Subject: Robot to bring our racks to the pickers

Hello,

Our pickers spend most of their shift walking between racks. We want a mobile robot that drives under a rack, lifts it, carries it to a picker and takes it back. We need 1,000 a year.

The racks are already in use. They are 1,000 mm square, with 800 mm clear between the legs and a flat steel underside 325 mm above the floor. Full, they weigh 500 kg, with the weight up to 1.3 m above the floor when lifted and up to 50 mm off centre. The feet must clear the floor by 30 mm or more, within 4 s. Pickers need any side of the rack, a quarter turn in 3 s at most, and the robot must be able to change direction without the rack swinging. It has to turn inside a 1,100 mm circle. We need 1.0 m/s loaded and 1.3 m/s empty.

The floor is dry indoor concrete with dips and humps of up to 8 mm. There are printed position codes on the floor and under the middle of each rack. The area is fenced and kept clear, but technicians do enter. The robot must stop for a person ahead and have a hand stop at each end. Stops follow IEC 60204-1.

It should run 8 hours on a charge and refill within 2 hours. Our docks charge 48 V batteries at 30 A through two spring contacts, one 22 mm above the other, with their middle 82 mm above the floor. Our service hoist suits a robot of 150 kg.

We are aiming at a build cost of about 8,000 euros. The maker has machining, presswork, moulding, fabrication, painting and electronics assembly in house, and regular suppliers for castings, forgings, extrusions, gears, rubber, springs and drives.

Regards,
Warehouse engineering

# The design

**What a tall rack asks of a low robot**

1. **Loads.** A full rack weighs 4.9 kN. I size the structure for 600 kg (5.9 kN), since racks get overfilled, and also for that weight standing on one pad: 5.9 kN × 0.281 m = 1.7 kN·m on the lift.

2. **Square pads, gentle ramps.** The four pads stand at 45° on their circle, 199 mm from both of the rack's centre lines. At 28° they would stand 248 and 132 mm away. A raised rack with its weight 50 mm off centre would then tip the narrow way at 9.81 × (132 − 50)/(1,300 − 363) = 0.86 m/s², and braking without supply may reach 0.9 m/s². At 45° it tips at 9.81 × (199 − 50)/937 = 1.56 m/s². Laden starts are still held to 0.5 m/s² and stops to 0.6 m/s², for racks loaded further out.

**Grip, both empty and laden**

3. **Two drive wheels amidships, four casters.** The robot then spins about the rack's centre. Over the safety edges its corners sweep a radius of 265 + 212 + 7 = 484 mm.

4. **Rockers instead of springs.** Six wheels on a rigid frame would leave a drive wheel hanging over a dip. Sprung drive wheels lose too. The 1.8 kN of grip load wanted under a full rack would exceed the empty robot's own weight, about 1.7 kN, and lift it off its casters. So each drive wheel shares a rocker with the rear caster behind it, and its load grows with the rack. The rack adds 4,905 × 288/483 × 137/332 = 1.2 kN to the two wheels; the robot adds about 0.6 kN.

5. **Pivots 195 mm behind the centre.** They are the frame's rear tipping line. Even without the robot's own weight, a centred rack lifts the front only at 9.81 × 195/(1,300 − 62) = 1.5 m/s². The price is that the drive wheels carry only about 28% of the laden weight. The rockers swing 2.5° each way.

6. **Wheel drives.** Starting 670 kg at 0.5 m/s² with 2% rolling resistance takes 466 N, or 19 N·m a wheel. A 750 W servo through 16:1 gives 2.39 × 16 × 0.85 = 32.5 N·m. On a 160 mm wheel, 1.5 m/s needs 2,865 rpm of its 3,000.

**Lifting and turning round two cameras**

7. **One hollow ball screw.** A scissor lift folded to 10° would need 6.4/tan 10° = 36 kN of push. Four corner screws would need linking, and would compete with wheels and casters for room. A 120 mm screw with an 84 mm bore stands on the centre line and leaves that line free for one camera looking down and one looking up. The screw does not turn; its nut does.

8. **Lift drive.** The rack and about 50 kg of moving parts make 6.4 kN at 600 kg. A 400 W servo through 25:1 gives 1.27 × 25 × 0.75 × 2π/0.010 = 15 kN, at 20 mm/s.

9. **Guiding.** Three 25 mm posts take the torque. The preloaded nut and its crossed roller bearing take most of the tipping moment. The posts run with about 0.1 mm of play a side, so they do not fight the screw.

10. **Turntable.** An 8 mm steel disc sits on a toothed slewing ring, so the robot can turn beneath a still rack. One pad with 600 kg bends the disc over 131 mm beyond the ring. With the load spread at 45° that is 276 MPa, against a yield of 355. The drive gives 1.27 × 20 × 7 × 0.85 = 151 N·m. A full rack has 83 kg·m², so a quarter turn takes about 1.9 s before friction.

**A frame and covers without large tools**

11. **Welded plate.** At 1,000 a year and this cost aim, laser-cut plates that locate each other by tabs beat a large casting or pressing. A 7 kN lift load bends the frame with 7,000 × 195 × 288/483 = 0.81 kN·m. The two long ribs, 6 × 75 mm, take that alone at 72 MPa at the lift's axis, where they have no openings; beside the openings the welded base plate helps them.

12. **Vacuum-formed ABS.** The shell and end covers need one single-sided tool each. Injection tools of that size would cost far more. Of the covers and lamps, only the door and lenses, which need bosses, are injection-moulded.

**Energy, stopping and leads**

13. **Battery.** 48 V and 36 Ah give 1,728 Wh, or a mean of 216 W over 8 hours. The pack slides in behind the rear door onto a floating socket.

14. **Stops.** A safety controller watches the stop buttons, the laser and the bumper edges. It checks the braking ramp before torque goes off and the brakes close (category 1).

15. **Leads.** Most run along the two sides; those from the power parts pass the ribs through lined openings. Loops at rockers and carriage allow for travel.

**Making**

- Frame plates, rockers, turntable: S355, laser-cut. Pivot bores are reamed after welding, because welding moves them.
- Brackets, posts and trays: laser-cut sheet, bent where needed.
- Lift housing: sand-cast A356, with draft from one parting face.
- Carriage: aluminium plate, laser-cut and milled.
- Hubs, pins, guide posts, sleeves, pads: turned; pins and guide posts are also ground.
- Gears: 42CrMo4, hobbed; the pinions are hardened.
- Tyres: moulded onto their hubs. Bumpers: compression-moulded EPDM.
- Bought: servos, reducers, ball screw, bearings, casters, battery, drives, controllers, sensors.

**Assembly and service**

1. Weld, tap and coat the frame.
2. Build the rockers on the bench, shim and pin them in, then fit the wheels through the side arches.
3. Fit skirts and casters from below, then the power parts on the floor.
4. Build the lift complete and lower it in. The floor camera follows from below.
5. Fit trays, posts, shelves, electronics and battery.
6. Fit end covers, bumpers, shell, door and, last, the turntable.

The door pulls off its magnets to reach the battery. With the robot jacked up and the shell and side skirt off, six screws free a wheel.

**Check against the brief**

- Between the legs: met, 706 mm over the safety edges in 800.
- Turning circle: met, 969 mm in 1,100.
- Under the rack: met on a level floor, pads at 308 mm lowered, against 325. A hump under the robot and a dip under the rack's feet can take 16 of those 17 mm; to be measured.
- Feet clear: met on a level floor, 363 − 325 = 38 mm, against 30. With both front casters in an 8 mm dip, the front feet keep 38 − 8 × (500 + 195)/483 = 26 mm: missed. While the rack turns, a foot at 45° keeps only 38 − 8 × (707 + 195)/483 = 23 mm. The lift's stroke must grow by 7 mm, or by 15 if the feet also meet a hump.
- Lift time: met by calculation, 55/20 = 2.75 s plus ramps, about 3 s, against 4. With 15 mm more stroke it is 70/20 = 3.5 s plus ramps, about 3.8 s.
- Quarter turn: 1.9 s calculated; to be tested with a full rack.
- Any side, rack kept still: met, the turntable has no end stop.
- 500 kg: met by calculation for the frame; the first frame is to be proof-loaded. Not shown for the casters: on an uneven floor, with the weight 50 mm forward, a front one can take 4.9 × (50 + 195)/483 = 2.5 kN besides its share of the robot, against 2.9. The stronger ones below must cover this. My own case of 600 kg on one pad is missed, by the casters.
- Weight 1.3 m up and 50 mm off centre: met by calculation for a full rack, it tips at 1.56 m/s² and the normal stop is 0.6 m/s². If the supply fails, the brakes' 0.7 m/s² and rolling resistance may together reach 0.9 m/s². A lighter rack stops harder, one of 200 kg at 0.7 × 670/370 + 0.2 = 1.47 m/s². One of 150 kg reaches 0.7 × 670/320 + 0.2 = 1.67 m/s² and could tip, so weaker wheel brakes must be chosen and the laden stopping distance worked out again; this is to be tested with its weight just as high.
- Speed: met by calculation, 1.2 m/s laden and 1.5 m/s empty, against 1.0 and 1.3.
- Dips and humps of 8 mm: met by calculation for one at a time, the rockers allow 10 mm under a drive wheel. A dip there with a hump under the front casters needs 8/332 + 11.3/483 = 0.0475 rad, or 2.7°, of the rockers' 2.5°: missed. The limit blocks' jaws must open wider.
- Codes: both cameras fitted; reading to be tested.
- Dock: met, strips at 22 mm pitch about 82 mm.
- 8 hours: to be tested. Refill: 36/30 = 1.2 h plus taper; to be tested.
- Person ahead: missed for a person lying below the laser, otherwise provided; to be tested.
- Hand stops, IEC 60204-1: provided; to be tested.
- 150 kg: missed, estimated at 170 kg. The turntable and battery must come off before hoisting, which leaves about 170 − 19 − 14 = 137 kg, to be weighed with the new casters; the hoist rings then go into the turntable's threads in the slewing ring. Whether the buyer can hoist it so is still to be asked.
- 8,000 euros: not costed; parts and labour must be added up before release. Plate frame, formed covers and bought drives serve it.

Weak spots I accept, except the laser's height and the casters:

- The laser looks out at 215 mm and the edges give only 6 mm, so low obstacles at speed are not covered. The floor must stay clear. The laser must sit lower, to see a technician lying down; the height is to be tested, and the front cover changes with it, since the laser's slot ends only about 10 mm above the recesses for buttons and number.
- There is no laser astern, so the robot backs only to dock, at 0.05 m/s.
- A rack more than about 140 mm off centre could tip at the normal stop.
- 600 kg on one pad can put 3.4 to 3.9 kN on a rear caster, depending on which way it trails, and over 4 kN on a front one. They are rated 2.9 kN. On an uneven floor, with the pad turned toward it, a front one can take 5.9 × (220 + 195)/483 = 5.1 kN, besides its share of the robot. Casters rated 5.9 kN must replace them, and may need larger plates; whether they swivel clear of the ribs and the base plate at the same height is to be worked out. The present wheels already sweep a radius of 66 mm in openings of 69 mm.
- Sharp sills of up to 5 mm must be taken rolling. At full speed, an overloaded rack far aft may bend a rocker there; to be tested.
- The laser's window is open to the electronics.
- The 180 mm bearing seat needs gauging before its last cut.

You will not find the lower laser, the stronger casters, the weaker brakes, the longer stroke and the wider jaws in the model that follows. I will not release it before all are changed.

design.py (build123d, millimetres) builds the pieces and their assembly, and ends with product, the parts list, where each made piece names the folder of its shop programs. Its other words: bodies: what moves as one, the first standing still; joins: how the copies of a body hold; joints: a tree, each at 0 in the pose drawn; stops: copies that meet at the end of a range; couples: gears, screws, belts and cables; rolls: how it runs on the floor; cables: drawn only; order: each copy with the way it comes from, and how far; show: about six seconds of the product at work; along: threaded on before the wire is fixed; carries: the load of its use; yearly: how many are made in a year; spec: the ratings, loads, sizes and flows of such a product; drives: what moves each axis; tools: tool points with their payload. Part 1 of 4:

FILE: design.py
"""Shelf-lifting warehouse robot: two drive wheels on bogies, four casters, a hollow ball-screw lift and a turntable.
x runs across, +y forward, z up; the origin lies on the floor under the turntable. The charging end looks along -y."""
import math
from functools import cache

from build123d import *


def sin(angle):
    return math.sin(math.radians(angle))


def cos(angle):
    return math.cos(math.radians(angle))


def tan(angle):
    return math.tan(math.radians(angle))


def polar(radius, angle):
    return radius * cos(angle), radius * sin(angle)


def circle_of(radius, count, first=0):
    return [polar(radius, first + k * 360 / count) for k in range(count)]


def four(x, y, centre=(0, 0)):
    return [(centre[0] + sx * x, centre[1] + sy * y) for sx in (1, -1) for sy in (1, -1)]


def both_sides(spots):
    return [(side * x, y) for side in SIDES for x, y in spots]


SIDES = (1, -1)  # right, left; also front, rear
UP = (Align.CENTER, Align.CENTER, Align.MIN)
PITCH = {3: 0.5, 4: 0.7, 5: 0.8, 6: 1, 8: 1.25, 10: 1.5}  # ISO metric coarse
CLEAR = {3: 3.4, 4: 4.5, 5: 5.5, 6: 6.6, 8: 9, 10: 11}  # ISO 273 medium
SUNK = 2.24  # ISO 10642 head over thread
LEAD_IN, DEBURR = 0.5, 0.3  # chamfers of fits, and of cut edges that a hand meets
DOWEL, DOWEL_LENGTH, DOWEL_DEPTH = 6, 12, 7  # ISO 2338 m6
DOWEL_TIGHT, DOWEL_SLIP = DOWEL - 0.02, DOWEL + 0.1  # reamed
DOWEL_SLOT = 8  # length of the slot for the second dowel of a bought ring

# Skin: the plan at the hem is two flat sides, four round corners and two gently bowed ends
CORNER_X, CORNER_Y, CORNER_R, END_R = 134, 229, 212, 2300
END_ANGLE = math.degrees(math.asin(CORNER_X / (END_R - CORNER_R)))
NOSE_Y = CORNER_Y + END_R - (END_R - CORNER_R) * cos(END_ANGLE)
HEM_Z, BROW_Z, CREASE_Z = 50, 236, 254
DRAFT, SKIN = 2, 3
CREASE_R, LIP_R, FLOOR_R = 9, 6, 3.5  # radii of the formed edges
RIM_R, RIM_Z = 320, 292
CREASE_REACH = {0: 402, 15: 405, 30: 420, 45: 452, 60: 465, 75: 451, 90: 439}  # radius by bearing at which the shoulder is down to CREASE_Z; past the wall at the sides, so the crease is higher there
SHOULDER = [(1.25, 243), (1, CREASE_Z), (0.75, 266), (0.5, 277.5), (0.25, 287), (0, RIM_Z)]  # share of the way from the rim to that reach, height
WELL_R = 327
WELL_Z, WELL_OPENING, COVER_THICK = 277, 233, 2  # the cover under the turntable
OPENING_Y, OPENING_LEAN, OPENING_R = 276, 17.5, 55  # the shell's edge round a fascia
SHELL_SCREW_X, SHELL_SCREW_Y, SHELL_HOLE = 200, 388, 12
POST_TOP, BLOCK_WEB, SHELL_BLOCK, SHELL_BLOCK_BEARING = 251, 3, (22, 8.6, 18.5), 68  # diameter, height, slope
FASCIA_INSET, FASCIA_Y, FASCIA_Z0, FASCIA_Z1 = 3.8, 252, 24, 247
FASCIA_SCREW_X, FASCIA_SCREW_Z, FASCIA_HOLE, POST_FACE_Y = 190, 240, 8, 411  # behind the brow
FASCIA_BLOCK, FASCIA_BLOCK_ROLL = (14, 8.3, 16.5), 7
PANEL_ANGLE, PANEL_FLOOR, PANEL_Z, PANEL_HEIGHT, PANEL_SPAN = 60, 170, 151, 62, (-30, 96)
STOP_AT, BUTTONS_AT = -6, (39, 78)  # along the panel
STOP_HOLE, BUTTON_HOLE, SWITCH_HOLE = 22.5, 16.5, 20.5  # IEC 60947-5-1 22 mm, 16 mm and 20 mm panel holes
NUMBER_DEPTH, NUMBER_SPAN = 8, (-26, 86)
PORT_ANGLE, PORT_FLOOR, PORT_Z, PORT_HEIGHT, PORT_SPAN = 56, 196, 88, 32, (-15, 17)
LAMP_OUTLINE = [(185, 228, 3.5), (289, 228, 24), (309, 202, 3.5), (272, 198, 60), (203, 195, 26)]  # x, z, corner radius
LAMP_ANGLE, LENS_HALF_ANGLE, LENS_Z, LENS_HEIGHT, LENS_WALL, BOND = 53, 23, 212, 40, 2.5, 0.15
LAMP_BOARD, LAMP_BOARD_AT, LAMP_BOSS_AT = (96, 26), 178, 42
SLOT_BROW = [(163, 234, 20), (178, 225, 20), (198, 225, 20), (214, BROW_Z, 20)]  # the laser slot's upper edge dips under the fascia's screws
SLOT_HALF, SLOT_LEDGE, SLOT_R, SLOT_DEPTH, SLOT_DRAFT, SLOT_FLANK = 352, 196, 16, 11, 3, 25  # at the nose; the ends lean by the flank
SLOT_WINDOW, SLOT_Z = (312, 26), 215
FRONT_LAMP_OUTLINE, FRONT_LAMP_ANGLE = [(218, 228, 3.5), (281, 225, 14), (291, 208, 3.5), (221, 204, 8)], 50
DOOR_HALF, DOOR_Z0, DOOR_INSET, DOOR_BEVEL, DOOR_RISE, SEAM = 180, 112, 6, 18, 10, 0.8
DOOR_FILLET = SKIN / 2  # inside corners of its walls
SCOOP_WIDTH, SCOOP_HEIGHT, SCOOP_DEPTH, SCOOP_Z = 74, 21, 20, 234
MAGNET_D, MAGNET_H, STRIKE_X, MAGNET_ZS = 10, 3, 171.5, (136, 226)  # fingers hook up behind the scoop's lip and pull the door off its magnets
POCKET_SIZE, POCKET_FLOOR_Y, CONTACT_Z = (102, 43), 429, 82
STRIP_LENGTH, STRIP_WIDTH, STRIP_THICK, STRIP_PITCH, STRIP_SCREW_X = 84, 15, 4, 22, 34
BUMPER_Z0, BUMPER_Z1, BUMPER_PROUD, BUMPER_EDGE = 20, 49, 1, 1.5
BUMPER_SCREW_Z, BUMPER_SCREW_ANGLE, BUMPER_SCREW_X = 41, 13, 78
BUMPER_SLEEVE_D, BUMPER_SLEEVE = 6, 6  # takes the screw's force past rubber and fascia to the rail
EDGE_Z0, EDGE_Z1, EDGE_HEIGHT, EDGE_BREAK = 21, 35, 6, (32, 60)  # the safety edge, and from x to x between its three sections
EDGE_LEAD_Y, EDGE_LEAD_Z, EDGE_LEAD_HOLE = 221, 32.5, 4
SKIRT_HALF, SKIRT_X, SKIRT_FOOT = 212, 348, 44

# Turntable
TABLE_R, TABLE_OPENING, TABLE_Z, TABLE_THICK = 325, 105, 286, 8
TABLE_ANGLE = -41
TABLE_SCREWS = circle_of(135, 4)
TABLE_DOWELS, TABLE_DOWEL_PROUD, TABLE_DOWEL_HOLE = circle_of(135, 2, 45), 4, 5  # blind from below
PAD_CIRCLE, PAD_ANGLE, PAD_SCREW_ANGLE = 281, 45, 71  # a square of pads, so that the rack has no narrow way to tip
PAD_D, PAD_TOP_D, PAD_HEIGHT, PAD_RIM = 82, 44, 10, 3
FACING_D, FACING_BORE, FACING_THICK, FACING_SEAT = 39.5, 15, 2, (40, 1)  # the rubber that grips the rack; its seat's diameter and depth
PAD_PLATE_SPAN, PAD_PLATE_CHORD, PAD_PLATE_THICK = (36, 75), 232, 3
DIFFUSER_R, DIFFUSER_EYE, DIFFUSER_THICK, DIFFUSER_LIFT = 103, 20, 3, 7
BEZEL_BORE, BEZEL_THICK = 178, 2

# Frame
PLATE, BRACKET, SHEET, BOARD = 6, 4, 3, 1.6
BASE_Z = 24
FLOOR_Z = BASE_Z + PLATE
RIB_TOP, DECK_THICK = 105, 8
DECK_Z = RIB_TOP + DECK_THICK
TRAY_TOP = DECK_Z + BRACKET
LONG_X, LONG_HALF, SIDE_X, CROSS_Y = 149, 400, 330, 235
TAB, TAB_PLAY = 40, 0.4
LONG_TABS, SIDE_TABS, CROSS_TABS = (160, 375), (150,), (90, 290)
BED_Y, BED_HEIGHT, BED_TABS = 112, 18, (45,)  # low ribs before and behind the lift
RAIL_INSET, RAIL_THICK, RAIL_START = FASCIA_INSET + SKIN + 0.2, 4, 4
WHEEL_WELL = (157, 318, 84)  # from x, to x, half length; the base plate is open beyond, so that the wheel comes off sideways
MOTOR_WELL = (242, 216)  # to x, to y
ARCH_TOP, ARCH_SPAN = 198, (55, 150)  # the side rail over the wheel: half lengths at its top and foot
WAY_Z, WAY_HEIGHT, WAY_LENGTH, WAY_R = 74, 34, 66, 10  # cable ways through the ribs
LONG_WAY, SIDE_WAY, MID_WAY = -277, 201, 55
RIB_WINDOWS, RAIL_WINDOWS = [(-352, 60), (-140, 44), (170, 80), (277, 66), (352, 60)], [(-140, 44), (175, 80)]  # middle, length
TOW_SLOTS, TOW_SLOT = four(108, 410), (44, 16)  # for flat hooks under the bumpers; M8 hoist rings go in place of the turntable's screws
SKIRT_SCREWS = [(312, y) for y in (-196, -100, 100, 196)]
CASTER_X, CASTER_Y, CASTER_HOLES, CASTER_WELL = 228, 310, (38, 22.5), 138
CASTER_D, CASTER_WIDTH, CASTER_TRAIL, CASTER_PLATE = 75, 24, 22, 4
TRAY_SCREWS, PILLARS, POST_SCREWS = [(166, 252), (166, 304)], [(205, 252), (312, 252)], [(179, 362), (179, 386)]
COVER_PILLARS = four(*PILLARS[0])
POST_X = 158
SHELF_Z, SHELF_THICK, SHELF_X, SHELF_WIDTH, SHELF_LENGTH = 178, 4, 260, 130, 528
SADDLES, CARRIAGE_TIE = [(201, -105), (201, 195)], (108, -12)  # they hold the harness

# Wheel drives
WHEEL_D, WHEEL_WIDTH, TYRE, TRACK, WEB = 160, 50, 8, 580, 12
AXLE_Z = WHEEL_D / 2
WHEEL_RATIO, WHEEL_PILOT, WHEEL_SCREWS = 16, 35, circle_of(28, 6)
ROCKER_X, ROCKER_THICK, BARREL_D, REDUCER_SCREW = 243, 12, 84, 40
FLANGE_X = TRACK / 2 + WHEEL_WIDTH / 2 - WEB
WHEEL_INPUT, LIFT_INPUT = (62, -44), (48, -69)  # motor face from the reducer's output axis, and motor axis from its mounting face
# Each rocker is a bogie between its drive wheel and the rear caster. The pivots are the frame's rear tipping line, so they lie well back:
# 500 kg hold the front down with 1.19 kN m, and the drive wheels still carry 1.8 kN.
PIVOT_Y, PIVOT_Z, PIVOT_D, PIVOT_SPIGOT, PIVOT_FIT, PIVOT_PLAY = -195, 62, 20, 16, 0.08, 0.25  # the fit comes off the pin; play at each end
PIVOT_SHIM = (28, PIVOT_D, 2)  # DIN 988; each end is packed with 0 to 4 mm, to suit the frame as welded
PIVOT_BUSH = (24, 20, 30, 2)  # outside, length, flange, its thickness
PIVOT_X, PIVOT_SPAN = LONG_X + PLATE / 2, SIDE_X - LONG_X - PLATE  # from long rib to side rail
HUB_D, HUB_SEAT, HUB_GAP = 35, 32, PIVOT_SHIM[2] + PIVOT_PLAY + PIVOT_BUSH[3]
HUB_X, HUB_LENGTH = PIVOT_X + HUB_GAP, PIVOT_SPAN - 2 * HUB_GAP
PIVOT_FLAT, PULLER_THREAD, KEEPER, KEEPER_SCREW = 7, 12, (44, 18), 14
KEEPER_Z = PIVOT_Z + PIVOT_FLAT + KEEPER[1] / 2
SEAT, SEAT_TAB, SEAT_ROOM = (96, 70), 24, 4  # the rear caster's plate on the rocker
ROCKER_TOP, ROCKER_WAIST, ROCKER_THROAT = 170, 88, 14  # the last is the radius of both corners under the tail
NOSE_AT, NOSE_R, ROCK = 120, 10, 2.5  # the round nose; degrees each way, for a rise or dip of 10 mm under the wheel
LIMIT_X, LIMIT_THICK, LIMIT_Y, LIMIT_SCREWS = 254, 20, (170, 110), (159, 139)
# servo motors: frame, pilot, bolt circle, screw, flange, shaft, shaft length, key
BIG_SERVO, SMALL_SERVO = (80, 70, 90, 6, 10, 19, 35, 6), (60, 50, 70, 5, 7, 14, 30, 5)
WHEEL_MOTOR_LENGTH, LIFT_MOTOR_LENGTH, TURN_MOTOR_LENGTH = 150, 120, 120
POWER_SOCKET_AT, ENCODER_SOCKET_AT, SOCKET = 36, 14, 12  # angled sockets: from the motor's face, from its tail, height of the plug's axis
MOTOR_PLUGS = ((18, 45), (14, 38))  # power and encoder: diameter, reach when mated
WHEEL_SWIVELS, LIFT_SWIVELS, TURN_SWIVELS = (0, 0), (150, 110), (35, 25)  # each socket is turned so far from the shaft's direction

# Lift and turn drive
STROKE, OVERRUN = 55, 2
SPINDLE_D, SPINDLE_BORE, SPINDLE_LEAD, SPINDLE_Z0, SPINDLE_SEAT = 120, 84, 10, 52, 3
SPINDLE_SCREWS = circle_of(51, 6, 30)
NUT_D, NUT_FLANGE_D, NUT_FLANGE, NUT_SCREWS, RETAINER_SCREWS = 150, 190, 14, circle_of(86, 8), circle_of(68, 12)
ROLLER_D, ROLLER_WIDTH, ROLLER_SHOULDERS = 180, 13, (160, 172)  # crossed roller bearing RB15013
ROLLER_SEAT, NIP = ROLLER_D + 0.02, 0.2  # H7; both rings stand proud by the nip, so their plates clamp even a bearing that is 0.12 under width
HOUSING_Z, HOUSING_R, HOUSING_DECK, CAST_DRAFT = 150, 108, 25, 1.5
HOUSING_TOP, ROLLER_Z = HOUSING_Z - NIP, HOUSING_Z - ROLLER_WIDTH
HOUSING_FEET, HOUSING_DOWELS, CLAMP_SCREWS = circle_of(96, 6), circle_of(94, 2, 90), circle_of(99, 12, 15)
FOOT_THREAD, CLAMP_THREAD, CLAMP_THICK = 22, 14, 8
GUIDE_D, GUIDES, GUIDE_THREAD, GUIDE_BOSS_R = 25, circle_of(145, 3, 30), 22, 26
# The ball screw alone centres the carriage. Each post finds its place in its bushes, up to 0.5 off, before its screw is tightened, and runs with 0.1 a side.
GUIDE_FIT, GUIDE_SEAT, GUIDE_RECESS = 0.15, (28, 1), (20, 4)  # off the post; diameter and depth of the spot face for the post, and of the recess for its screw
SLEEVE_D, SLEEVE_BORE, SLEEVE_FLANGE_D, SLEEVE_FLANGE, SLEEVE_TOP = 35, 26, 40, 3, 232
GUIDE_BUSH = (28, 25)  # ISO 3547 outside and length; one at each end of a sleeve
COLLAR_D, COLLAR_HEIGHT, COLLAR_BAND, COLLAR_FOOT_D = 36, 18, 10, 28  # the limit switches see the band
GUIDE_Z0 = FLOOR_Z + OVERRUN + COLLAR_HEIGHT
SLEEVE_Z0 = GUIDE_Z0 + STROKE + OVERRUN
LIFT_MODULE, NUT_TEETH, LIFT_TEETH, LIFT_BEARING, LIFT_RATIO = 2, 120, 24, 110, 5
TURN_MODULE, RING_TEETH, TURN_TEETH, TURN_BEARING, TURN_RATIO = 2.5, 126, 18, 235, 20
LIFT_CENTRES = LIFT_MODULE * (NUT_TEETH + LIFT_TEETH) / 2
LIFT_PINION_AT = polar(LIFT_CENTRES, LIFT_BEARING)
ARM_BEARINGS, ARM_WIDTH, ARM_REACH = [LIFT_BEARING + side * 26 for side in SIDES], 30, 137  # two arms of the housing carry the lift reducer's plate
ARM_SCREWS, ARM_DOWELS = ([polar(reach, bearing) for bearing in ARM_BEARINGS] for reach in (120, ARM_REACH))
REDUCER_PLATE, REDUCER_PLATE_END = (84, 140), LIFT_CENTRES + 34
TURN_PINION_AT = polar(TURN_MODULE * (RING_TEETH + TURN_TEETH) / 2, TURN_BEARING)
BACKLASH, GEAR_HUB, GEAR_WIDTH, PINION_WIDTH = 0.15, 12, 20, 22
NUT_FLANGE_Z = HOUSING_Z + GEAR_HUB + GEAR_WIDTH
OUTPUT_D, KEY, KEYWAY_TO, GEARBOX_PILOT, GEARBOX_SCREWS = 16, 5, 10.3, 40, circle_of(26, 4, 45)  # DIN 6885; 60 mm planetary flange
TURN_FLANGE, TURN_PILOT, TURN_NOSE, TURN_FLANGE_SCREWS = 70, 60, 17, circle_of(37.5, 4, 45)  # 70 mm planetary flange; its nose holds a taper roller bearing just under the pinion
LIFT_SHOULDER, TURN_SHOULDER, TURN_REDUCER_LENGTH = 11, 19, 90
CARRIAGE_Z, CARRIAGE_THICK = 238, 12
RING_Z = CARRIAGE_Z + CARRIAGE_THICK
RING_BORE, RING_RACE, RING_HEIGHT = 160, 235, 28
RING_SCREWS, DIFFUSER_SCREWS, RING_DOWELS = circle_of(98, 6), circle_of(95, 6, 30), circle_of(106, 2, 285)
HOME_R, HOME_BEARING, HOME_GAP = 135, 335, 0.8
HOOD, HOOD_THICK, HOOD_FOOT = (64, 36, 24), 2, 45  # width, height and half length; from the middle to its screws
TURN_LOBE, GUARD_THICK, GUARD_HEIGHT, GUARD_LEG, GUARD_THREAD = 92, 2, 45, 22, 8
CARRIAGE_WAYS, CABLE_BUSH_D = [polar(70, 0), polar(70, -20)], 14
TOP_CAMERA_D, TOP_CAMERA_SCREWS = 48, circle_of(33, 3, 60)
RING_LAMP_R, RING_LAMP_EYE, RING_LAMP_POSTS, RING_LAMP_LIFT = 76, 24, circle_of(68, 3, 60), 18
FLOOR_CAMERA_D, FLOOR_CAMERA_EYE, FLOOR_CAMERA_FLANGE, FLOOR_CAMERA_SCREWS = 64, 56, 120, circle_of(50, 3, 30)
CAMERA_KEY, CAMERA_PLUG, CAMERA_PLUG_Z = (18, 56), 48, FLOOR_Z + 9  # width and reach of the key, whose slot lets the plug through; the plug's reach
CAMERA_LEAD, CAMERA_LOOP_R = -30, 78  # bearing of the housing's arch; the lead's slack lies round the inside of the housing
END_ZONE, LIMIT_GAP = 6, 1.2  # each switch is on for the last 6 mm of the stroke, and the encoder ends it
LIMIT_SWITCH_ZS = (GUIDE_Z0 - COLLAR_BAND + END_ZONE, GUIDE_Z0 + STROKE - END_ZONE)
SWITCH_POST_Y, SWITCH_POST_SCREWS = -177, [(-19, -197), (19, -197)]

# Electrics
BATTERY, BATTERY_TRAY, BAR_Z, BATTERY_SCREW_X = (300, 206, 130), 3, 158, 130
BATTERY_FOOT, BATTERY_PLAY = (5, 2), 0.5  # reach and thickness of the pack's foot, which runs under the guides
PACK_GUIDE_Y = (228, 322, 350)  # inner end, start of the lead-in, mouth
BATTERY_PLUG_X, BATTERY_PLUG_Z, BATTERY_PLUG, BATTERY_PLUG_EAR = 72, 170, (80, 22, 12), 48  # the battery slides onto this socket
BATTERY_LIP_Y, BATTERY_PLUG_BACK = POST_FACE_Y - BATTERY[1] - 4, 20
FUSE_BAY = (250, 310)  # width, and where it begins
UNIT_FOOT, UNIT_EAR = 4, 27  # flange of the bought units; from the middle of a contactor to its screws
POWER_ROW_Y, POWER_ROW_X, STUD_X, STUD_Z, LINK_THICK = -350, (112, 56, 0, -56, -112), 11, 84, 3  # K3, charge fuse, main fuse, K1, K2
RESISTOR_AT, RESISTOR_EARS = (-102, -294), [(-20, -11), (20, 11)]
DIODE_AT, DIODE_POLES, DIODE_HEIGHT = (94, -294), (-14, 0, 14), 20  # output, battery, dock
BLOCK_AT, BLOCK_SIZE, BLOCK_EAR = (0, -270), (80, 40, 34), 47
DRIVE_Y, DRIVE_SIZE, DRIVE_EARS, PLUG_Z = -130, (100, 190, 40), (40, 102), 205
DRIVE_PLUGS = (-78, -50, 0, 50, 78)  # motor, encoder, supply, second encoder, second motor
CONTROL_Y, CONTROL_SIZE, CONTROL_EARS, CONTROL_PLUGS = 120, (100, 190, 48), (40, 102), (-75, -50, -25, 0, 25, 50)
CONVERTER_Y, CONVERTER_SIZE, CONVERTER_EARS, CONVERTER_PLUGS = 186, (80, 90, 34), (30, 52), (32, 10, -30)  # safety controller, 48 V, interface board
SAFETY_Y, SAFETY_SIZE, SAFETY_EARS, SAFETY_SOCKETS = 66, (80, 90, 34), (30, 52), (-25, 5)  # supply, interface board
SAFETY_ROWS = (["drives", None, None, None, "wheel speeds"], ["rear restart", "rear stop", "K1", "K2", "rear edge"], ["front stop", "laser", "front edge", "front restart"])
SAFETY_PLUGS = {name: (14 * k - 28, y) for y, names in zip((25, 0, -25), SAFETY_ROWS) for k, name in enumerate(names) if name}
SAFETY_PLUG_HEIGHT, ENABLE_X = 4, 28  # right of each CAN socket a drive has one for 24 V, brakes and safe torque off, and left of it one for the wheels' speeds
INTERFACE, INTERFACE_Y, INTERFACE_POSTS, INTERFACE_LIFT = (200, 84), 286, [*four(94, 36), (0, 36), (0, -36)], 12
LASER_Y, LASER_Z, LASER_SCREWS, LASER_FEET = 380, 166, [(-18, 0), (18, 0)], four(48, 15)
ANTENNAS = [(-128, 330), (128, 330)]
SPEAKER_AT, SPEAKER_EAR, SPEAKER_WAY, STRAP_AT = (0, 330), 38, (-80, 360), (-100, 330)
INSULATOR, INSULATOR_SCREW_X, CONTACT_FEET = (140, 54, 8), 63, [(-60, -396), (60, -396)]
INSULATOR_Y = POCKET_FLOOR_Y - SKIN - 1.5
CONTACT_BUSH, LUG_THICK, LUG_REACH, LUG_BARREL = (9, 10, 13), 1, 12, 12  # bush: shank, length, flange


# Features that many pieces share

def disc(d, z0, z1, mode=Mode.ADD):
    with Locations((0, 0, z0)):
        Cylinder(d / 2, z1 - z0, align=UP, mode=mode)


def slab(length, width, z0, z1, corner=0, mode=Mode.ADD, at=(0, 0)):
    with BuildSketch(Plane.XY.offset(z0)) as outline, Locations(at):
        RectangleRounded(length, width, corner) if corner else Rectangle(length, width)
    extrude(outline.sketch, z1 - z0, mode=mode)


def revolved(*corners, mode=Mode.ADD):
    """A half section of (radius, z) corners, turned about z."""
    with BuildSketch(Plane.XZ) as section:
        Polygon(*corners, align=None)
    revolve(section.sketch, Axis.Z, mode=mode)


def through(spots, d):
    with Locations(*spots):
        Hole(d / 2)


@cache
def blind_thread(d, depth):
    """A tapped hole down from z = 0, drilled three pitches deeper."""
    core, drilled = (d - PITCH[d]) / 2, depth + 3 * PITCH[d]
    with BuildPart() as hole:
        revolved((0, 0), (d / 2, 0), (d / 2, -depth), (core, -depth), (core, -drilled), (0, -drilled - core * tan(31)))
    return hole.part


def drill_hole(d, depth):
    """A blind hole up from z = 0, with the drill's point."""
    with BuildPart(mode=Mode.PRIVATE) as hole:
        revolved((0, 0), (d / 2, 0), (d / 2, depth), (0, depth + d / 2 * tan(31)))
    return hole.part


def dowel_slot(x, y):
    """Points across the axis at the first dowel, so that the second only clocks the piece, and their distance may stray."""
    with BuildSketch(mode=Mode.PRIVATE) as slot, Locations((x, y)):
        SlotOverall(DOWEL_SLOT, DOWEL_SLIP, rotation=math.degrees(math.atan2(y, x)))
    return slot.face()


def tapped(places, d, depth):
    with Locations(*places):
        add(blind_thread(d, depth), mode=Mode.SUBTRACT)


def facing(point, way, across=None):
    return Plane(origin=point, z_dir=way, x_dir=across).location


def on_top(spots, z):
    return [Pos(x, y, z) for x, y in spots]


def from_below(spots, z):
    return [Pos(x, y, z) * Rot(180, 0, 0) for x, y in spots]


def rounded(corners):
    """A face through (u, v, corner radius) corners."""
    face = Face(Wire.make_polygon([corner[:2] for corner in corners]))
    for u, v, radius in corners:
        if radius:
            face = face.fillet_2d(radius, [face.vertices().sort_by_distance((u, v, 0))[0]])
    return face


def folded(plane, path, thick, start, end):
    """A strip bent square along the middle line `path`, with an inside radius of one thickness, from start to end across."""
    points = [Vector(*p) for p in path]
    ways = [(b - a).normalized() for a, b in zip(points, points[1:])]
    flanks = []
    for side in SIDES:
        flank = []
        for k, point in enumerate(points):
            legs = ways[max(k - 1, 0):k + 1]
            corner = point + sum((Vector(-w.Y, w.X) for w in legs), Vector()) * (side * thick / 2)
            flank.append((corner.X, corner.Y, 0 if len(legs) < 2 else thick if legs[0].cross(legs[1]).Z * side > 0 else 2 * thick))
        flanks.append(flank)
    extrude(plane.offset(start) * rounded(flanks[0] + flanks[1][::-1]), end - start, dir=plane.z_dir)


def spur(module, teeth):
    """The face of a 20 degree involute gear, with a tooth on +x."""
    pitch = module * teeth / 2
    base, tip, root = pitch * cos(20), pitch + module, pitch - 1.25 * module

    def half_tooth(r):
        roll = math.acos(min(base / r, 1))
        return 90 / teeth + math.degrees(tan(20) - math.radians(20) - math.tan(roll) + roll - BACKLASH / 2 / pitch)

    foot = max(base, root)
    edges = []
    for k in range(teeth):
        middle = k * 360 / teeth
        for side in SIDES:
            flank = [polar(r, middle + side * half_tooth(r)) for r in (foot, (foot + tip) / 2, tip)]
            edges.append(Edge.make_three_point_arc(*flank))
            if foot > root:
                edges.append(Edge.make_line(polar(root, middle + side * half_tooth(foot)), flank[0]))
        edges.append(Edge.make_line(polar(tip, middle - half_tooth(tip)), polar(tip, middle + half_tooth(tip))))
        edges.append(Edge.make_line(polar(root, middle + half_tooth(foot)), polar(root, middle + 360 / teeth - half_tooth(foot))))
    return Face(Wire(edges))


# Skin

def plan(inset, back=0):
    """The plan outline, so far inside the shell's hem, with its corners set so far back from the lamps."""
    centre_x, centre_y = CORNER_X - back * cos(LAMP_ANGLE), CORNER_Y - back * sin(LAMP_ANGLE)
    last, edges = math.degrees(math.acos(centre_x / (END_R - CORNER_R))), []
    nose = centre_y + END_R - (END_R - CORNER_R) * sin(last)

    def corner(angle, sx, sy):
        x, y = polar(CORNER_R - inset, angle)
        return sx * (centre_x + x), sy * (centre_y + y)

    for s in SIDES:
        edges += [Edge.make_line(corner(0, s, -s), corner(0, s, s)),
                  Edge.make_three_point_arc(corner(0, s, s), corner(45, s, s), corner(last, s, s)),
                  Edge.make_three_point_arc(corner(last, s, s), (0, s * (nose - inset)), corner(last, -s, s)),
                  Edge.make_three_point_arc(corner(last, -s, s), corner(45, -s, s), corner(0, -s, s))]
    return Wire(edges)


def lean(z):
    return (z - HEM_Z) * tan(DRAFT)


def banded(*levels, back=0):
    """A solid through plan outlines, each given as (inset, z)."""
    return Solid.make_loft([Pos(0, 0, z) * plan(inset, back) for inset, z in levels], ruled=True)


@cache
def walls(inset, z0, z1, back=0):
    return banded((inset + lean(z0), z0), (inset + lean(z1), z1), back=back)


def corner_plane(angle, reach, z, side=1):
    """Square to a front corner, so far out from its centre: x runs toward the flank on the right corner, y down."""
    x, y = polar(reach, angle)
    return Plane((side * (CORNER_X + x), CORNER_Y + y, z), x_dir=(sin(angle), -side * cos(angle), 0), z_dir=(side * cos(angle), sin(angle), 0))


def end_plane(y, z, x=0):
    return Plane((x, y, z), x_dir=(1, 0, 0), z_dir=(0, 1, 0))


def shoulder(wall):
    """The sloping top of the shell, carried on past the walls."""
    rings = []
    for share, z in SHOULDER:
        points = [(*polar(RIM_R + share * (CREASE_REACH[90 - abs(90 - bearing % 180)] - RIM_R), bearing), z - wall / cos(20)) for bearing in range(60, 420, 15)]
        rings.append(Wire([Edge.make_spline(points, periodic=True, parameters=list(range(len(points) + 1)))]))
    return Solid.make_loft(rings)


@cache
def shell_body(wall, z0):
    """The shell as a full body: its outside at wall 0, its forming tool at wall SKIN."""
    with BuildPart() as body:
        add(walls(wall, z0, RIM_Z - wall - 1.5))
        above = Pos(0, 0, SHOULDER[0][1] + 1 - wall) * Box(1000, 1000, 80, align=UP, mode=Mode.PRIVATE)
        add(above.cut(shoulder(wall)), mode=Mode.SUBTRACT)
        fillet([e for e in body.edges(Select.NEW) if math.hypot((e @ 0.5).X, (e @ 0.5).Y) > WELL_R + 2], CREASE_R - wall)
    return body.part


def shell_opening():
    """The side view (y, z) of the cut-out for a fascia."""
    foot, head = OPENING_Y - 10 * tan(OPENING_LEAN), OPENING_Y + (BROW_Z - HEM_Z) * tan(OPENING_LEAN)
    return rounded([(foot, HEM_Z - 10, 0), (NOSE_Y + 10, HEM_Z - 10, 0), (NOSE_Y + 10, BROW_Z, 0), (head, BROW_Z, OPENING_R)])


def door_notch(gap):
    """The plan of the door, or with a gap the shell's notch for it."""
    half = DOOR_HALF + gap
    with BuildSketch() as notch:
        with Locations((0, NOSE_Y)):
            Rectangle(2 * half, 120)
        add(Face(plan(DOOR_INSET + DOOR_BEVEL + gap)), mode=Mode.SUBTRACT)
        fillet(notch.vertices().group_by(Axis.Y)[0], 4 + gap)
    return notch.sketch


def make_shell():
    with BuildPart() as shell:
        add(shell_body(0, HEM_Z))
        add(shell_body(SKIN, HEM_Z - 10), mode=Mode.SUBTRACT)
        for turn in (0, 180):
            extrude(Rot(0, 0, turn) * (Plane.YZ * shell_opening()), 400, both=True, mode=Mode.SUBTRACT)
        extrude(Pos(0, 0, BROW_Z - 10) * Rot(0, 0, 180) * door_notch(SEAM), 60, dir=(0, 0, 1), mode=Mode.SUBTRACT)
        Hole(WELL_R)
        through(four(SHELL_SCREW_X, SHELL_SCREW_Y), SHELL_HOLE)
    return shell.part


def screw_block(d, height, slope, hole, screw):
    """A bevelled boss that is glued behind a formed cover, under the hole for its screw. It is lowest on +x."""
    with BuildPart() as block:
        disc(d, 0, 2 * height)
        split(bisect_by=Plane((0, 0, height), z_dir=(-sin(slope), 0, -cos(slope))))
        disc(hole, BLOCK_WEB, 2 * height, Mode.SUBTRACT)
        Hole(CLEAR[screw] / 2 + 0.25)
    return block.part


def make_shell_block():
    return screw_block(*SHELL_BLOCK, SHELL_HOLE, 4)


def make_fascia_block():
    return screw_block(*FASCIA_BLOCK, FASCIA_HOLE, 4)


def make_well_cover():
    """Closes the shell under the turntable."""
    with BuildPart() as cover:
        with BuildSketch():
            Circle(WELL_R + 3)
            with Locations(*COVER_PILLARS):
                Circle(10)
            Circle(WELL_OPENING, mode=Mode.SUBTRACT)
        extrude(amount=COVER_THICK)
        through(COVER_PILLARS, CLEAR[6])
    return cover.part


def recess(floor, span, height, corner, wall, drafts=(5, 5), above=None):
    """A drawn recess that opens from the plane `floor`, or from the body `above` it. Its two ends lean by `drafts`, so that it leaves the tool along y."""
    sections = []
    for rise in (-wall, 45):
        u0, u1 = (end + way * (rise * tan(draft) + wall / cos(draft)) for end, way, draft in zip(span, (-1, 1), drafts))
        v = height / 2 + rise * tan(5) + wall
        sections.append((floor.offset(rise) * rounded([(u, s * v, corner + wall) for u, s in ((u0, -1), (u1, -1), (u1, 1), (u0, 1))])).outer_wire())
    hollow = Solid.make_loft(sections, ruled=True)
    if above:
        hollow = hollow.cut(above).solid()
    return hollow.fillet(FLOOR_R + wall, min(hollow.faces(), key=lambda face: face.normal_at().dot(floor.z_dir)).edges())


def corner_recess(angle, reach, z, span, height, corner, wall, flank=20, above=None):
    return recess(corner_plane(angle, reach, z), span, height, corner, wall, (94 - angle, flank), above)


def laser_slot(wall):
    """Runs right across the front, so that both lamps stand back on its ledge."""
    sections = []
    for back in (-5, 135):
        end = SLOT_HALF - back * tan(SLOT_FLANK)
        half = [*SLOT_BROW, (end, BROW_Z, SLOT_R), (end, SLOT_LEDGE, SLOT_R)]
        outline = rounded(half + [(-x, z, r) for x, z, r in half[::-1]]).outer_wire()
        sections.append(Plane.XZ.offset(back - NOSE_Y) * outline.offset_2d(wall - back * tan(SLOT_DRAFT)))
    core = Solid.make_loft(sections, ruled=True)
    floor = walls(FASCIA_INSET + wall, HEM_Z, FASCIA_Z1, SLOT_DEPTH)
    hollow = core.cut(floor).solid()
    return hollow.fillet(FLOOR_R + wall, [e for e in hollow.edges() if max(side.distance_to(e @ 0.5) for side in (floor, core.shell())) < 0.05])


@cache
def fascia_body(rear, wall, past=0):
    """A fascia as a full body at the front end: its outside at wall 0, its forming tool at wall SKIN."""
    skin = walls(FASCIA_INSET + wall, FASCIA_Z0 - 1, FASCIA_Z1 + 1).shell()
    hollows = [corner_recess(PANEL_ANGLE, PANEL_FLOOR, PANEL_Z, PANEL_SPAN, PANEL_HEIGHT, 9, wall),
               corner_recess(PANEL_ANGLE, PANEL_FLOOR, PANEL_Z, NUMBER_SPAN, PANEL_HEIGHT, 7, wall, 40, walls(FASCIA_INSET + NUMBER_DEPTH + wall, HEM_Z, BROW_Z)).mirror(Plane.YZ)]
    if rear:
        hollows += [corner_recess(PORT_ANGLE, PORT_FLOOR, PORT_Z, PORT_SPAN, PORT_HEIGHT, 6, wall).mirror(Plane.YZ),
                    recess(end_plane(POCKET_FLOOR_Y, CONTACT_Z), (-POCKET_SIZE[0] / 2, POCKET_SIZE[0] / 2), POCKET_SIZE[1], 6, wall)]
    else:
        hollows.append(laser_slot(wall))
    with BuildPart() as body:
        add(walls(FASCIA_INSET + wall, FASCIA_Z0 - past, FASCIA_Z1 + past))
        split(bisect_by=end_plane(FASCIA_Y - past, 0))
        for hollow in hollows:
            add(hollow, mode=Mode.SUBTRACT)
            fillet([e for e in body.edges(Select.NEW) if skin.distance_to(e @ 0.5) < 0.05], LIP_R - wall)
    return body.part


def fascia_windows(rear):
    """What the router cuts out along y, as faces in (x, z)."""
    windows = [rounded([(side * x, z, r) for x, z, r in (LAMP_OUTLINE if rear else FRONT_LAMP_OUTLINE)]) for side in SIDES]
    if rear:
        windows.append(rounded([(x, z, 4) for x, z in box_corners(POCKET_SIZE[0] - 4, POCKET_SIZE[1] - 3, CONTACT_Z)]))
        windows.append(rounded([(x, z, 4) for x, z in box_corners(2 * (DOOR_HALF + SEAM), 160, DOOR_Z0 - SEAM + 80)]))
    else:
        windows.append(rounded([(x, z, 5) for x, z in box_corners(*SLOT_WINDOW, SLOT_Z)]))
    return windows


def box_corners(width, height, z):
    return [(sx * width / 2, z + sz * height / 2) for sx, sz in ((-1, -1), (1, -1), (1, 1), (-1, 1))]


def bumper_screws(inset):
    """Places on the front end, so far inside the hem, that look outward."""
    swing = math.degrees(math.asin(BUMPER_SCREW_X / END_R))
    places = [corner_plane(BUMPER_SCREW_ANGLE, CORNER_R - inset, BUMPER_SCREW_Z, side).location for side in SIDES]
    return places + [Pos(0, NOSE_Y - END_R) * Rot(0, 0, side * swing) * end_plane(END_R - inset, BUMPER_SCREW_Z).location for side in SIDES]


def panel_place(along):
    return corner_plane(PANEL_ANGLE, PANEL_FLOOR, PANEL_Z).location * Pos(along, 0)


PORT_PLACE = corner_plane(PORT_ANGLE, PORT_FLOOR, PORT_Z, -1).location
FASCIA_SCREWS = [end_plane(POST_FACE_Y + BLOCK_WEB, FASCIA_SCREW_Z, side * FASCIA_SCREW_X).location for side in SIDES]


def fascia_holes(rear):
    """Each drilled hole: its place on the outside and its diameter."""
    holes = [(panel_place(STOP_AT), STOP_HOLE), *((panel_place(u), BUTTON_HOLE) for u in BUTTONS_AT)]
    holes += [(place, BUMPER_SLEEVE_D + 1) for place in bumper_screws(FASCIA_INSET + lean(BUMPER_SCREW_Z))]
    holes += [(place * Pos(0, 0, FASCIA_BLOCK[1] + 2), FASCIA_HOLE) for place in FASCIA_SCREWS]
    return holes + [(PORT_PLACE, SWITCH_HOLE)] * rear


def fascia(rear):
    with BuildPart() as panel:
        add(fascia_body(rear, 0))
        add(fascia_body(rear, SKIN, 10), mode=Mode.SUBTRACT)
        for window in fascia_windows(rear):
            extrude(Plane.XZ.offset(-FASCIA_Y - 60) * window, 150, dir=(0, 1, 0), mode=Mode.SUBTRACT)
        for place, d in fascia_holes(rear):
            with Locations(place):
                disc(d, -3 * SKIN, 1, Mode.SUBTRACT)
    return panel.part


def make_front_fascia():
    return fascia(False)


def make_rear_fascia():
    return fascia(True)


@cache
def door_body(wall):
    """All that lies behind the door's outside, or at a depth of `wall`."""
    slope = DOOR_RISE / DOOR_BEVEL
    knee = CREASE_Z - wall * (math.hypot(1, slope) - slope)
    with BuildPart() as body:
        add(banded((DOOR_INSET + wall, DOOR_Z0 - 60), (DOOR_INSET + wall, knee), (DOOR_INSET + wall + 4 * DOOR_BEVEL, knee + 4 * DOOR_RISE)))
        fillet(body.edges().filter_by_position(Axis.Z, knee - 0.1, knee + 0.1), DOOR_FILLET + SKIN - wall)
        # finger scoop: part of a ball; it is open at the top, so the skin above it is a lip to pull on
        rise, out = ((SCOOP_WIDTH ** 2 / 4 - size ** 2) / (2 * size) for size in (SCOOP_HEIGHT, SCOOP_DEPTH))
        face_y = NOSE_Y - DOOR_INSET
        with BuildPart(mode=Mode.SUBTRACT):
            with Locations((0, face_y + out, SCOOP_Z + rise)):
                Sphere(math.hypot(SCOOP_WIDTH / 2, rise, out) + wall, rotation=(0, 0, 90))
            split(bisect_by=Plane((0, face_y, SCOOP_Z), z_dir=(0, sin(3), -cos(3))))
        if wall == SKIN:
            fillet(body.edges(Select.NEW).sort_by(Axis.Z)[0], DOOR_FILLET)
    return body.part


def door_outline():
    with BuildPart() as outline:
        extrude(Pos(0, 0, DOOR_Z0) * door_notch(0), 200, dir=(0, 0, 1))
        fillet(outline.edges().filter_by(Axis.Y).group_by(Axis.Z)[0], 3.5)
    return outline.part


def door_ribs():
    """Magnet bosses and ribs on the door's back."""
    inside = NOSE_Y - DOOR_INSET - SKIN / 2
    with BuildPart() as ribs:
        with Locations(*[end_plane(POST_FACE_Y + 0.2, z, side * STRIKE_X).location for side in SIDES for z in MAGNET_ZS]):
            Cone(6.7, 7.2, 28, align=UP)
            disc(MAGNET_D + 0.1, 0, MAGNET_H - 0.2, Mode.SUBTRACT)
            Cone(4, 3.6, 28, align=UP, mode=Mode.SUBTRACT)
        for z in (DOOR_Z0 + 10, BAR_Z + 22):
            with BuildSketch(end_plane(inside - 12, z)):
                Rectangle(2 * STRIKE_X - 24, 1.4)
            extrude(amount=14, taper=-1)
        add(door_body(SKIN / 2), mode=Mode.INTERSECT)
    return ribs.part


def make_door():
    with BuildPart() as door:
        add(door_body(0))
        add(door_outline(), mode=Mode.INTERSECT)
        add(door_body(SKIN), mode=Mode.SUBTRACT)
        add(door_ribs())
    return door.part


LENS_R = CORNER_R - FASCIA_INSET - SKIN - BOND - lean(LENS_Z)


def lens_body(wall, height):
    """A slice of the corner's cone about z; the lens lies on its +x side."""
    with BuildPart() as body:
        Cone(LENS_R - wall + height / 2 * tan(DRAFT), LENS_R - wall - height / 2 * tan(DRAFT), height, rotation=(0, 0, 180))
    return body.part


def lens_outline():
    with BuildPart() as outline:
        with BuildSketch(Plane.YZ.offset(LAMP_BOARD_AT - 5)):
            RectangleRounded(2 * LENS_R * sin(LENS_HALF_ANGLE), LENS_HEIGHT, 2)
        extrude(amount=40)
    return outline.part


def lens_bosses():
    with BuildPart() as bosses:
        with Locations(*[facing((LAMP_BOARD_AT, side * LAMP_BOSS_AT, 0), (1, 0, 0)) for side in SIDES]):
            Cone(2.9, 3.3, 24, align=UP)
            Cone(1.2, 1.1, 12, align=UP, mode=Mode.SUBTRACT)
        add(lens_body(LENS_WALL / 2, LENS_HEIGHT), mode=Mode.INTERSECT)
    return bosses.part


def make_lens():
    with BuildPart() as lens:
        add(lens_body(0, 2 * LENS_HEIGHT))
        add(lens_outline(), mode=Mode.INTERSECT)
        add(lens_body(LENS_WALL, 2 * LENS_HEIGHT), mode=Mode.SUBTRACT)
        add(lens_bosses())
    return lens.part


EDGE_LEAD_HOLES = [facing((side * (CORNER_X + CORNER_R + BUMPER_PROUD), EDGE_LEAD_Y, EDGE_LEAD_Z), (side, 0, 0)) for side in SIDES]


def bumper_blank():
    with BuildPart() as bumper:
        add(banded((-BUMPER_PROUD, BUMPER_Z0), (-BUMPER_PROUD, BUMPER_Z1 - BUMPER_EDGE), (BUMPER_EDGE - BUMPER_PROUD, BUMPER_Z1)))
        add(walls(FASCIA_INSET, BUMPER_Z0 - 1, BUMPER_Z1 + 1), mode=Mode.SUBTRACT)
        split(bisect_by=end_plane(SKIRT_HALF + 1, 0))
    return bumper.part


def make_bumper():
    """The band that carries a safety edge."""
    with BuildPart() as bumper:
        add(bumper_blank())
        with Locations(*bumper_screws(-BUMPER_PROUD)):
            CounterSinkHole(BUMPER_SLEEVE_D / 2, 2 * SUNK, 12, 90)
        with Locations(*EDGE_LEAD_HOLES):
            disc(EDGE_LEAD_HOLE, -RAIL_INSET, 1, Mode.SUBTRACT)
    return bumper.part


def make_safety_edge():
    """A hollow rubber bead whose two conductive strips meet when it is pressed; flat links join its three sections."""
    foot, tip, (x0, x1) = -BUMPER_PROUD, -BUMPER_PROUD - EDGE_HEIGHT, EDGE_BREAK
    with BuildPart() as edge:
        add(banded((foot - 2.5, EDGE_Z0), (tip + 1, EDGE_Z0 + 2), (tip, EDGE_Z0 + 5), (tip, EDGE_Z1 - 5), (tip + 1, EDGE_Z1 - 2), (foot - 2.5, EDGE_Z1)))
        for side in SIDES:
            slab(x1 - x0, 40, EDGE_Z0, EDGE_Z1, mode=Mode.SUBTRACT, at=(side * (x0 + x1) / 2, NOSE_Y))
        add(banded((foot - 2, EDGE_Z0 + 4), (foot - 2, EDGE_Z1 - 4)))
        add(banded((foot, EDGE_Z0 - 1), (foot, EDGE_Z1 + 1)), mode=Mode.SUBTRACT)
        split(bisect_by=end_plane(SKIRT_HALF + 4, 0))
    return edge.part


def make_skirt():
    foot = BASE_Z - SHEET / 2
    with BuildPart() as skirt:
        folded(Plane.XZ, [(SKIRT_X - SKIRT_FOOT, foot), (SKIRT_X - SHEET / 2, foot), (SKIRT_X - SHEET / 2, HEM_Z - 1)], SHEET, -SKIRT_HALF, SKIRT_HALF)
        slab(60, 2 * WHEEL_WELL[2], 0, BASE_Z, 8, Mode.SUBTRACT, (WHEEL_WELL[1] - 28, 0))
        through(SKIRT_SCREWS, CLEAR[5])
    return skirt.part

def make_charging_strip():
    with BuildPart() as strip:
        with BuildSketch():
            RectangleRounded(STRIP_LENGTH, STRIP_WIDTH, 5)
        extrude(amount=STRIP_THICK)
        with Locations(*on_top(both_sides([(STRIP_SCREW_X, 0)]), STRIP_THICK)):
            CounterSinkHole(CLEAR[4] / 2, 2 * SUNK, counter_sink_angle=90)
    return strip.part


def make_insulator():
    with BuildPart() as insulator:
        slab(*INSULATOR[:2], 0, INSULATOR[2])
        through(four(STRIP_SCREW_X, STRIP_PITCH / 2), CONTACT_BUSH[0])
        through(both_sides([(INSULATOR_SCREW_X, 0)]), CLEAR[4])
    return insulator.part


def make_contact_bush():
    """Carries the charge from a strip's back to its lug. Its shank is longer than the insulator is thick, so the screw clamps metal only."""
    d, length, flange = CONTACT_BUSH
    bore, shank, neck = CLEAR[4] / 2, d / 2 - 0.04, length - INSULATOR[2] - 0.2
    with BuildPart() as bush:
        revolved((bore, 0), (flange / 2, 0), (flange / 2, neck), (shank, neck), (shank, length - 0.3), (shank - 0.3, length), (bore, length))
    return bush.part


# Turntable

PADS = four(*polar(PAD_CIRCLE, PAD_ANGLE))
PAD_SCREWS = four(*polar(PAD_CIRCLE, PAD_SCREW_ANGLE))


def make_turntable():
    with BuildPart() as table:
        disc(2 * TABLE_R, 0, TABLE_THICK)
        Hole(TABLE_OPENING)
        extrude(dowel_slot(*TABLE_DOWELS[1]), TABLE_DOWEL_HOLE, mode=Mode.SUBTRACT)
        levels = table.edges().group_by(Axis.Z)
        chamfer(levels[0] + levels[-1], DEBURR)
        through(TABLE_SCREWS, CLEAR[8])
        through(PADS, 6)
        through(PAD_SCREWS, 5)
        with Locations(TABLE_DOWELS[0]):
            disc(DOWEL_SLIP, 0, TABLE_DOWEL_HOLE - 0.5, Mode.SUBTRACT)
            add(drill_hole(DOWEL - 0.2, TABLE_DOWEL_HOLE), mode=Mode.SUBTRACT)
    return table.part


def make_pad_plate():
    first, last = PAD_PLATE_SPAN
    middle, rim = (first + last) / 2, TABLE_R - 1
    inner = PAD_PLATE_CHORD / cos(last - middle)
    with BuildPart() as plate:
        with BuildSketch() as outline:
            with BuildLine():
                ThreePointArc(polar(rim, first), polar(rim, middle), polar(rim, last))
                Polyline(polar(rim, last), polar(inner, last), polar(inner, first), polar(rim, first))
            make_face()
            fillet(outline.vertices(), 4)
        extrude(amount=PAD_PLATE_THICK)
        through(PADS[:1], CLEAR[6])
        through(PAD_SCREWS[:1], CLEAR[5])
    return plate.part


def make_pad():
    bore, sunk, seat, floor = CLEAR[6] / 2, 3 * SUNK, FACING_SEAT[0] / 2, PAD_HEIGHT - FACING_SEAT[1]
    with BuildPart() as pad:
        revolved((bore, 0), (PAD_D / 2, 0), (PAD_D / 2, PAD_RIM), (PAD_TOP_D / 2, PAD_HEIGHT), (seat, PAD_HEIGHT), (seat, floor), (sunk, floor), (bore, floor - sunk + bore))
    return pad.part


def make_pad_facing():
    with BuildPart() as rubber:
        disc(FACING_D, 0, FACING_THICK)
        Hole(FACING_BORE / 2)
    return rubber.part


def make_diffuser():
    with BuildPart() as diffuser:
        disc(2 * DIFFUSER_R, 0, DIFFUSER_THICK)
        Hole(DIFFUSER_EYE)
        through(DIFFUSER_SCREWS, 5)
    return diffuser.part


def make_diffuser_bezel():
    with BuildPart() as bezel:
        disc(2 * DIFFUSER_R, 0, BEZEL_THICK)
        Hole(BEZEL_BORE / 2)
        through(DIFFUSER_SCREWS, CLEAR[4])
    return bezel.part


# Welded frame. Ribs stand in the base plate by tabs and cross each other by half laps.

RIB_HEIGHT = RIB_TOP - FLOOR_Z
LIMIT_BLOCK_SCREWS = both_sides([(LIMIT_X, y) for y in LIMIT_SCREWS])
PIVOT_HOLE, KEEPER_HOLES = (PIVOT_Y, PIVOT_Z - FLOOR_Z), [(PIVOT_Y + s * KEEPER_SCREW, KEEPER_Z - FLOOR_Z) for s in SIDES]  # in a rib lying flat
FLOOR_UNIT_SCREWS = [*((x, POWER_ROW_Y + s * UNIT_EAR) for x in POWER_ROW_X for s in SIDES),
                     *((BLOCK_AT[0] + s * BLOCK_EAR, BLOCK_AT[1]) for s in SIDES),
                     *((SPEAKER_AT[0] + s * SPEAKER_EAR, SPEAKER_AT[1]) for s in SIDES),
                     *((at[0] + x, at[1] + y) for at in (RESISTOR_AT, DIODE_AT) for x, y in RESISTOR_EARS)]


def camera_key(play):
    """The slot beside the floor camera's opening, or with play the camera's key."""
    width, reach = CAMERA_KEY
    half, root, end = (width - play) / 2, FLOOR_CAMERA_EYE / 2 + 1, reach - play / 2
    return rounded([(-half, root, 0), (half, root, 0), (half, end, 4), (-half, end, 4)])


def make_base_plate():
    (x0, _, half), (x1, y1), beyond = WHEEL_WELL, MOTOR_WELL, SKIRT_X
    well = [(x0, -half, 10), (beyond, -half, 0), (beyond, half, 0), (x1, half, 10), (x1, y1, 4), (x0, y1, 4)]
    with BuildPart() as base:
        with BuildSketch():
            add(Face(plan(RAIL_INSET)))
            for side in SIDES:
                add(rounded([(side * x, y, r) for x, y, r in well][::side]), mode=Mode.SUBTRACT)
            with Locations(TURN_PINION_AT):  # takes the turn motor's tail when the lift is down
                RectangleRounded(SMALL_SERVO[0], SMALL_SERVO[0], 8, mode=Mode.SUBTRACT)
            with Locations(*[spot for x, tabs in ((LONG_X, LONG_TABS), (SIDE_X, SIDE_TABS)) for y in tabs for spot in four(x, y)]):
                Rectangle(PLATE + TAB_PLAY, TAB + TAB_PLAY, mode=Mode.SUBTRACT)
            with Locations(*[spot for y, tabs in ((CROSS_Y, CROSS_TABS), (BED_Y, BED_TABS)) for x in tabs for spot in four(x, y)]):
                Rectangle(TAB + TAB_PLAY, PLATE + TAB_PLAY, mode=Mode.SUBTRACT)
            with Locations(*TOW_SLOTS):
                SlotOverall(*TOW_SLOT, mode=Mode.SUBTRACT)
            Circle(FLOOR_CAMERA_D / 2, mode=Mode.SUBTRACT)
            add(camera_key(0), mode=Mode.SUBTRACT)
        extrude(amount=PLATE)
        through(four(CASTER_X, CASTER_Y), CASTER_WELL)
        through([(SPEAKER_AT[0] + x, SPEAKER_AT[1] + y) for x, y in [(0, 0), *circle_of(17, 6)]], 10)
        through(HOUSING_FEET + LIMIT_BLOCK_SCREWS, CLEAR[8])
        through(HOUSING_DOWELS, DOWEL_SLIP)
        through(both_sides(SKIRT_SCREWS) + CONTACT_FEET + SWITCH_POST_SCREWS + [STRAP_AT], 5)
        through(FLOOR_UNIT_SCREWS + FLOOR_CAMERA_SCREWS, 4)
    return base.part


def rib(half, tabs, laps=(), lap_z=0, ways=(), height=RIB_HEIGHT):
    """A rib lying flat: x along it, y up from the base plate."""
    with BuildPart() as plate:
        with BuildSketch():
            Rectangle(2 * half, height, align=(Align.CENTER, Align.MIN))
            with Locations(*both_sides([(x, 0) for x in tabs])):
                Rectangle(TAB, 2 * (PLATE - 1))
            for x in laps:
                with Locations((x, lap_z)):
                    Rectangle(PLATE + TAB_PLAY, RIB_HEIGHT, mode=Mode.SUBTRACT)
            for x, length in ways:
                with Locations((x, WAY_Z - FLOOR_Z)):
                    RectangleRounded(length, WAY_HEIGHT, WAY_R, mode=Mode.SUBTRACT)
        extrude(amount=PLATE)
    return plate.part


def make_long_rib():
    with BuildPart() as plate:
        add(rib(LONG_HALF, LONG_TABS, (-CROSS_Y, CROSS_Y), RIB_HEIGHT, [(LONG_WAY, WAY_LENGTH), *RIB_WINDOWS]))
        through([PIVOT_HOLE], PIVOT_SPIGOT)
    return plate.part


def make_cross_rib():
    return rib(SIDE_X - PLATE / 2, CROSS_TABS, (-LONG_X, LONG_X), 0, [(s * x, WAY_LENGTH) for x in (SIDE_WAY, MID_WAY) for s in SIDES])


def make_bed_rib():
    return rib(LONG_X - PLATE / 2, BED_TABS, height=BED_HEIGHT)


def make_side_rail():
    """Arches over the wheel, which comes off through it."""
    (top, foot), crown, opening = ARCH_SPAN, ARCH_TOP - FLOOR_Z, 2 * WHEEL_WELL[2]
    with BuildPart() as rail:
        add(rib(CROSS_Y + PLATE / 2, SIDE_TABS, ways=RAIL_WINDOWS))
        extrude(rounded([(-foot, RIB_HEIGHT, 0), (foot, RIB_HEIGHT, 0), (top, crown, 60), (-top, crown, 60)]), PLATE)
        with BuildSketch():
            SlotCenterPoint((0, 0), (0, AXLE_Z - FLOOR_Z), opening)
            with Locations(*both_sides([(EDGE_LEAD_Y, 0)])):
                Circle(7)
        extrude(amount=PLATE, mode=Mode.SUBTRACT)
        through([PIVOT_HOLE], PIVOT_D)
        through(KEEPER_HOLES, 5)
    return rail.part


def corner_plate(*outer):
    """Lies on a long rib and a cross rib, with threads for trays, posts and pillars; `outer` are the corners of its free edge."""
    x0, y0, x1, y1 = LONG_X - 11, CROSS_Y - 11, SIDE_X + PLATE / 2, LONG_HALF - 4
    extrude(rounded([(x0, y0, 4), (x1, y0, 4), (x1, 254, 10), *outer, (200, y1, 10), (x0, y1, 4)]), DECK_THICK)
    through(TRAY_SCREWS + PILLARS + POST_SCREWS, 6)


def make_caster_plate():
    with BuildPart() as plate:
        corner_plate((280, 352, 10))
        through(four(*CASTER_HOLES, (CASTER_X, CASTER_Y)), 8)
    return plate.part


def make_deck_plate():
    """At the rear, cut back round the caster, which rides on the rocker."""
    x, (y0, y1) = CASTER_X - SEAT[0] / 2 - SEAT_ROOM, (CASTER_Y - s * (SEAT[1] / 2 + SEAT_ROOM) for s in SIDES)
    with BuildPart() as plate:
        corner_plate((322, y0, 10), (x, y0, 8), (x, y1, 8), (200, y1, 4))
    return plate.part


def make_bumper_rail():
    with BuildPart() as rail:
        with BuildSketch(Plane.XY.offset(FLOOR_Z)):
            add(Face(plan(RAIL_INSET)))
            add(Face(plan(RAIL_INSET + RAIL_THICK)), mode=Mode.SUBTRACT)
            x, y = polar(2 * CORNER_R, RAIL_START)
            Polygon((CORNER_X, CORNER_Y), (CORNER_X + x, CORNER_Y + y), (0, 3 * NOSE_Y), (-CORNER_X - x, CORNER_Y + y), (-CORNER_X, CORNER_Y), align=None, mode=Mode.INTERSECT)
        extrude(amount=HEM_Z - FLOOR_Z)
        with Locations(*bumper_screws(RAIL_INSET)):
            disc(4, -RAIL_THICK - 1, 1, Mode.SUBTRACT)
    return rail.part


# Trays and brackets

def make_right_post():
    """Carries the shell, the top of a fascia, the battery bar and the door's magnets."""
    x, top = POST_X + BRACKET / 2, POST_TOP
    y0, y1 = POST_SCREWS[0][1] - 10, SHELL_SCREW_Y + 9
    with BuildPart() as post:
        folded(Plane.XZ, [(x + 32, DECK_Z + BRACKET / 2), (x, DECK_Z + BRACKET / 2), (x, top - 4 * BRACKET)], BRACKET, -y1, -y0)
        folded(Plane.XZ, [(x, top - 5 * BRACKET), (x, top - BRACKET / 2), (SHELL_SCREW_X + 9, top - BRACKET / 2)], BRACKET, -y1, -y0 - 17)
        folded(Plane.XY, [(x, y1 - 5), (x, POST_FACE_Y - BRACKET / 2), (STRIKE_X + 7.5, POST_FACE_Y - BRACKET / 2)], BRACKET, DECK_Z + 4 * BRACKET, top - 4 * BRACKET)
        arm = [(STRIKE_X - 4, FASCIA_SCREW_Z - 7, 0), (FASCIA_SCREW_X + 7, FASCIA_SCREW_Z - 7, 2), (FASCIA_SCREW_X + 7, FASCIA_Z1, 2), (STRIKE_X - 4, FASCIA_Z1, 2)]
        extrude(Plane.XZ.offset(-POST_FACE_Y) * rounded(arm), BRACKET, dir=(0, -1, 0))
        with Locations(*on_top(POST_SCREWS, DECK_Z)):
            disc(CLEAR[6], 0, BRACKET, Mode.SUBTRACT)
        with Locations((*POST_SCREWS[1], top)):  # lets the screw below and its driver through
            disc(12, -BRACKET, 0, Mode.SUBTRACT)
        with Locations((SHELL_SCREW_X, SHELL_SCREW_Y, top)):
            disc(4, -BRACKET, 0, Mode.SUBTRACT)
        with Locations(end_plane(POST_FACE_Y, FASCIA_SCREW_Z, FASCIA_SCREW_X), end_plane(POST_FACE_Y, BAR_Z, STRIKE_X)):
            disc(4, -BRACKET, 0, Mode.SUBTRACT)
    return post.part


def make_left_post():
    with BuildPart() as post:
        mirror(make_right_post(), Plane.YZ)
    return post.part
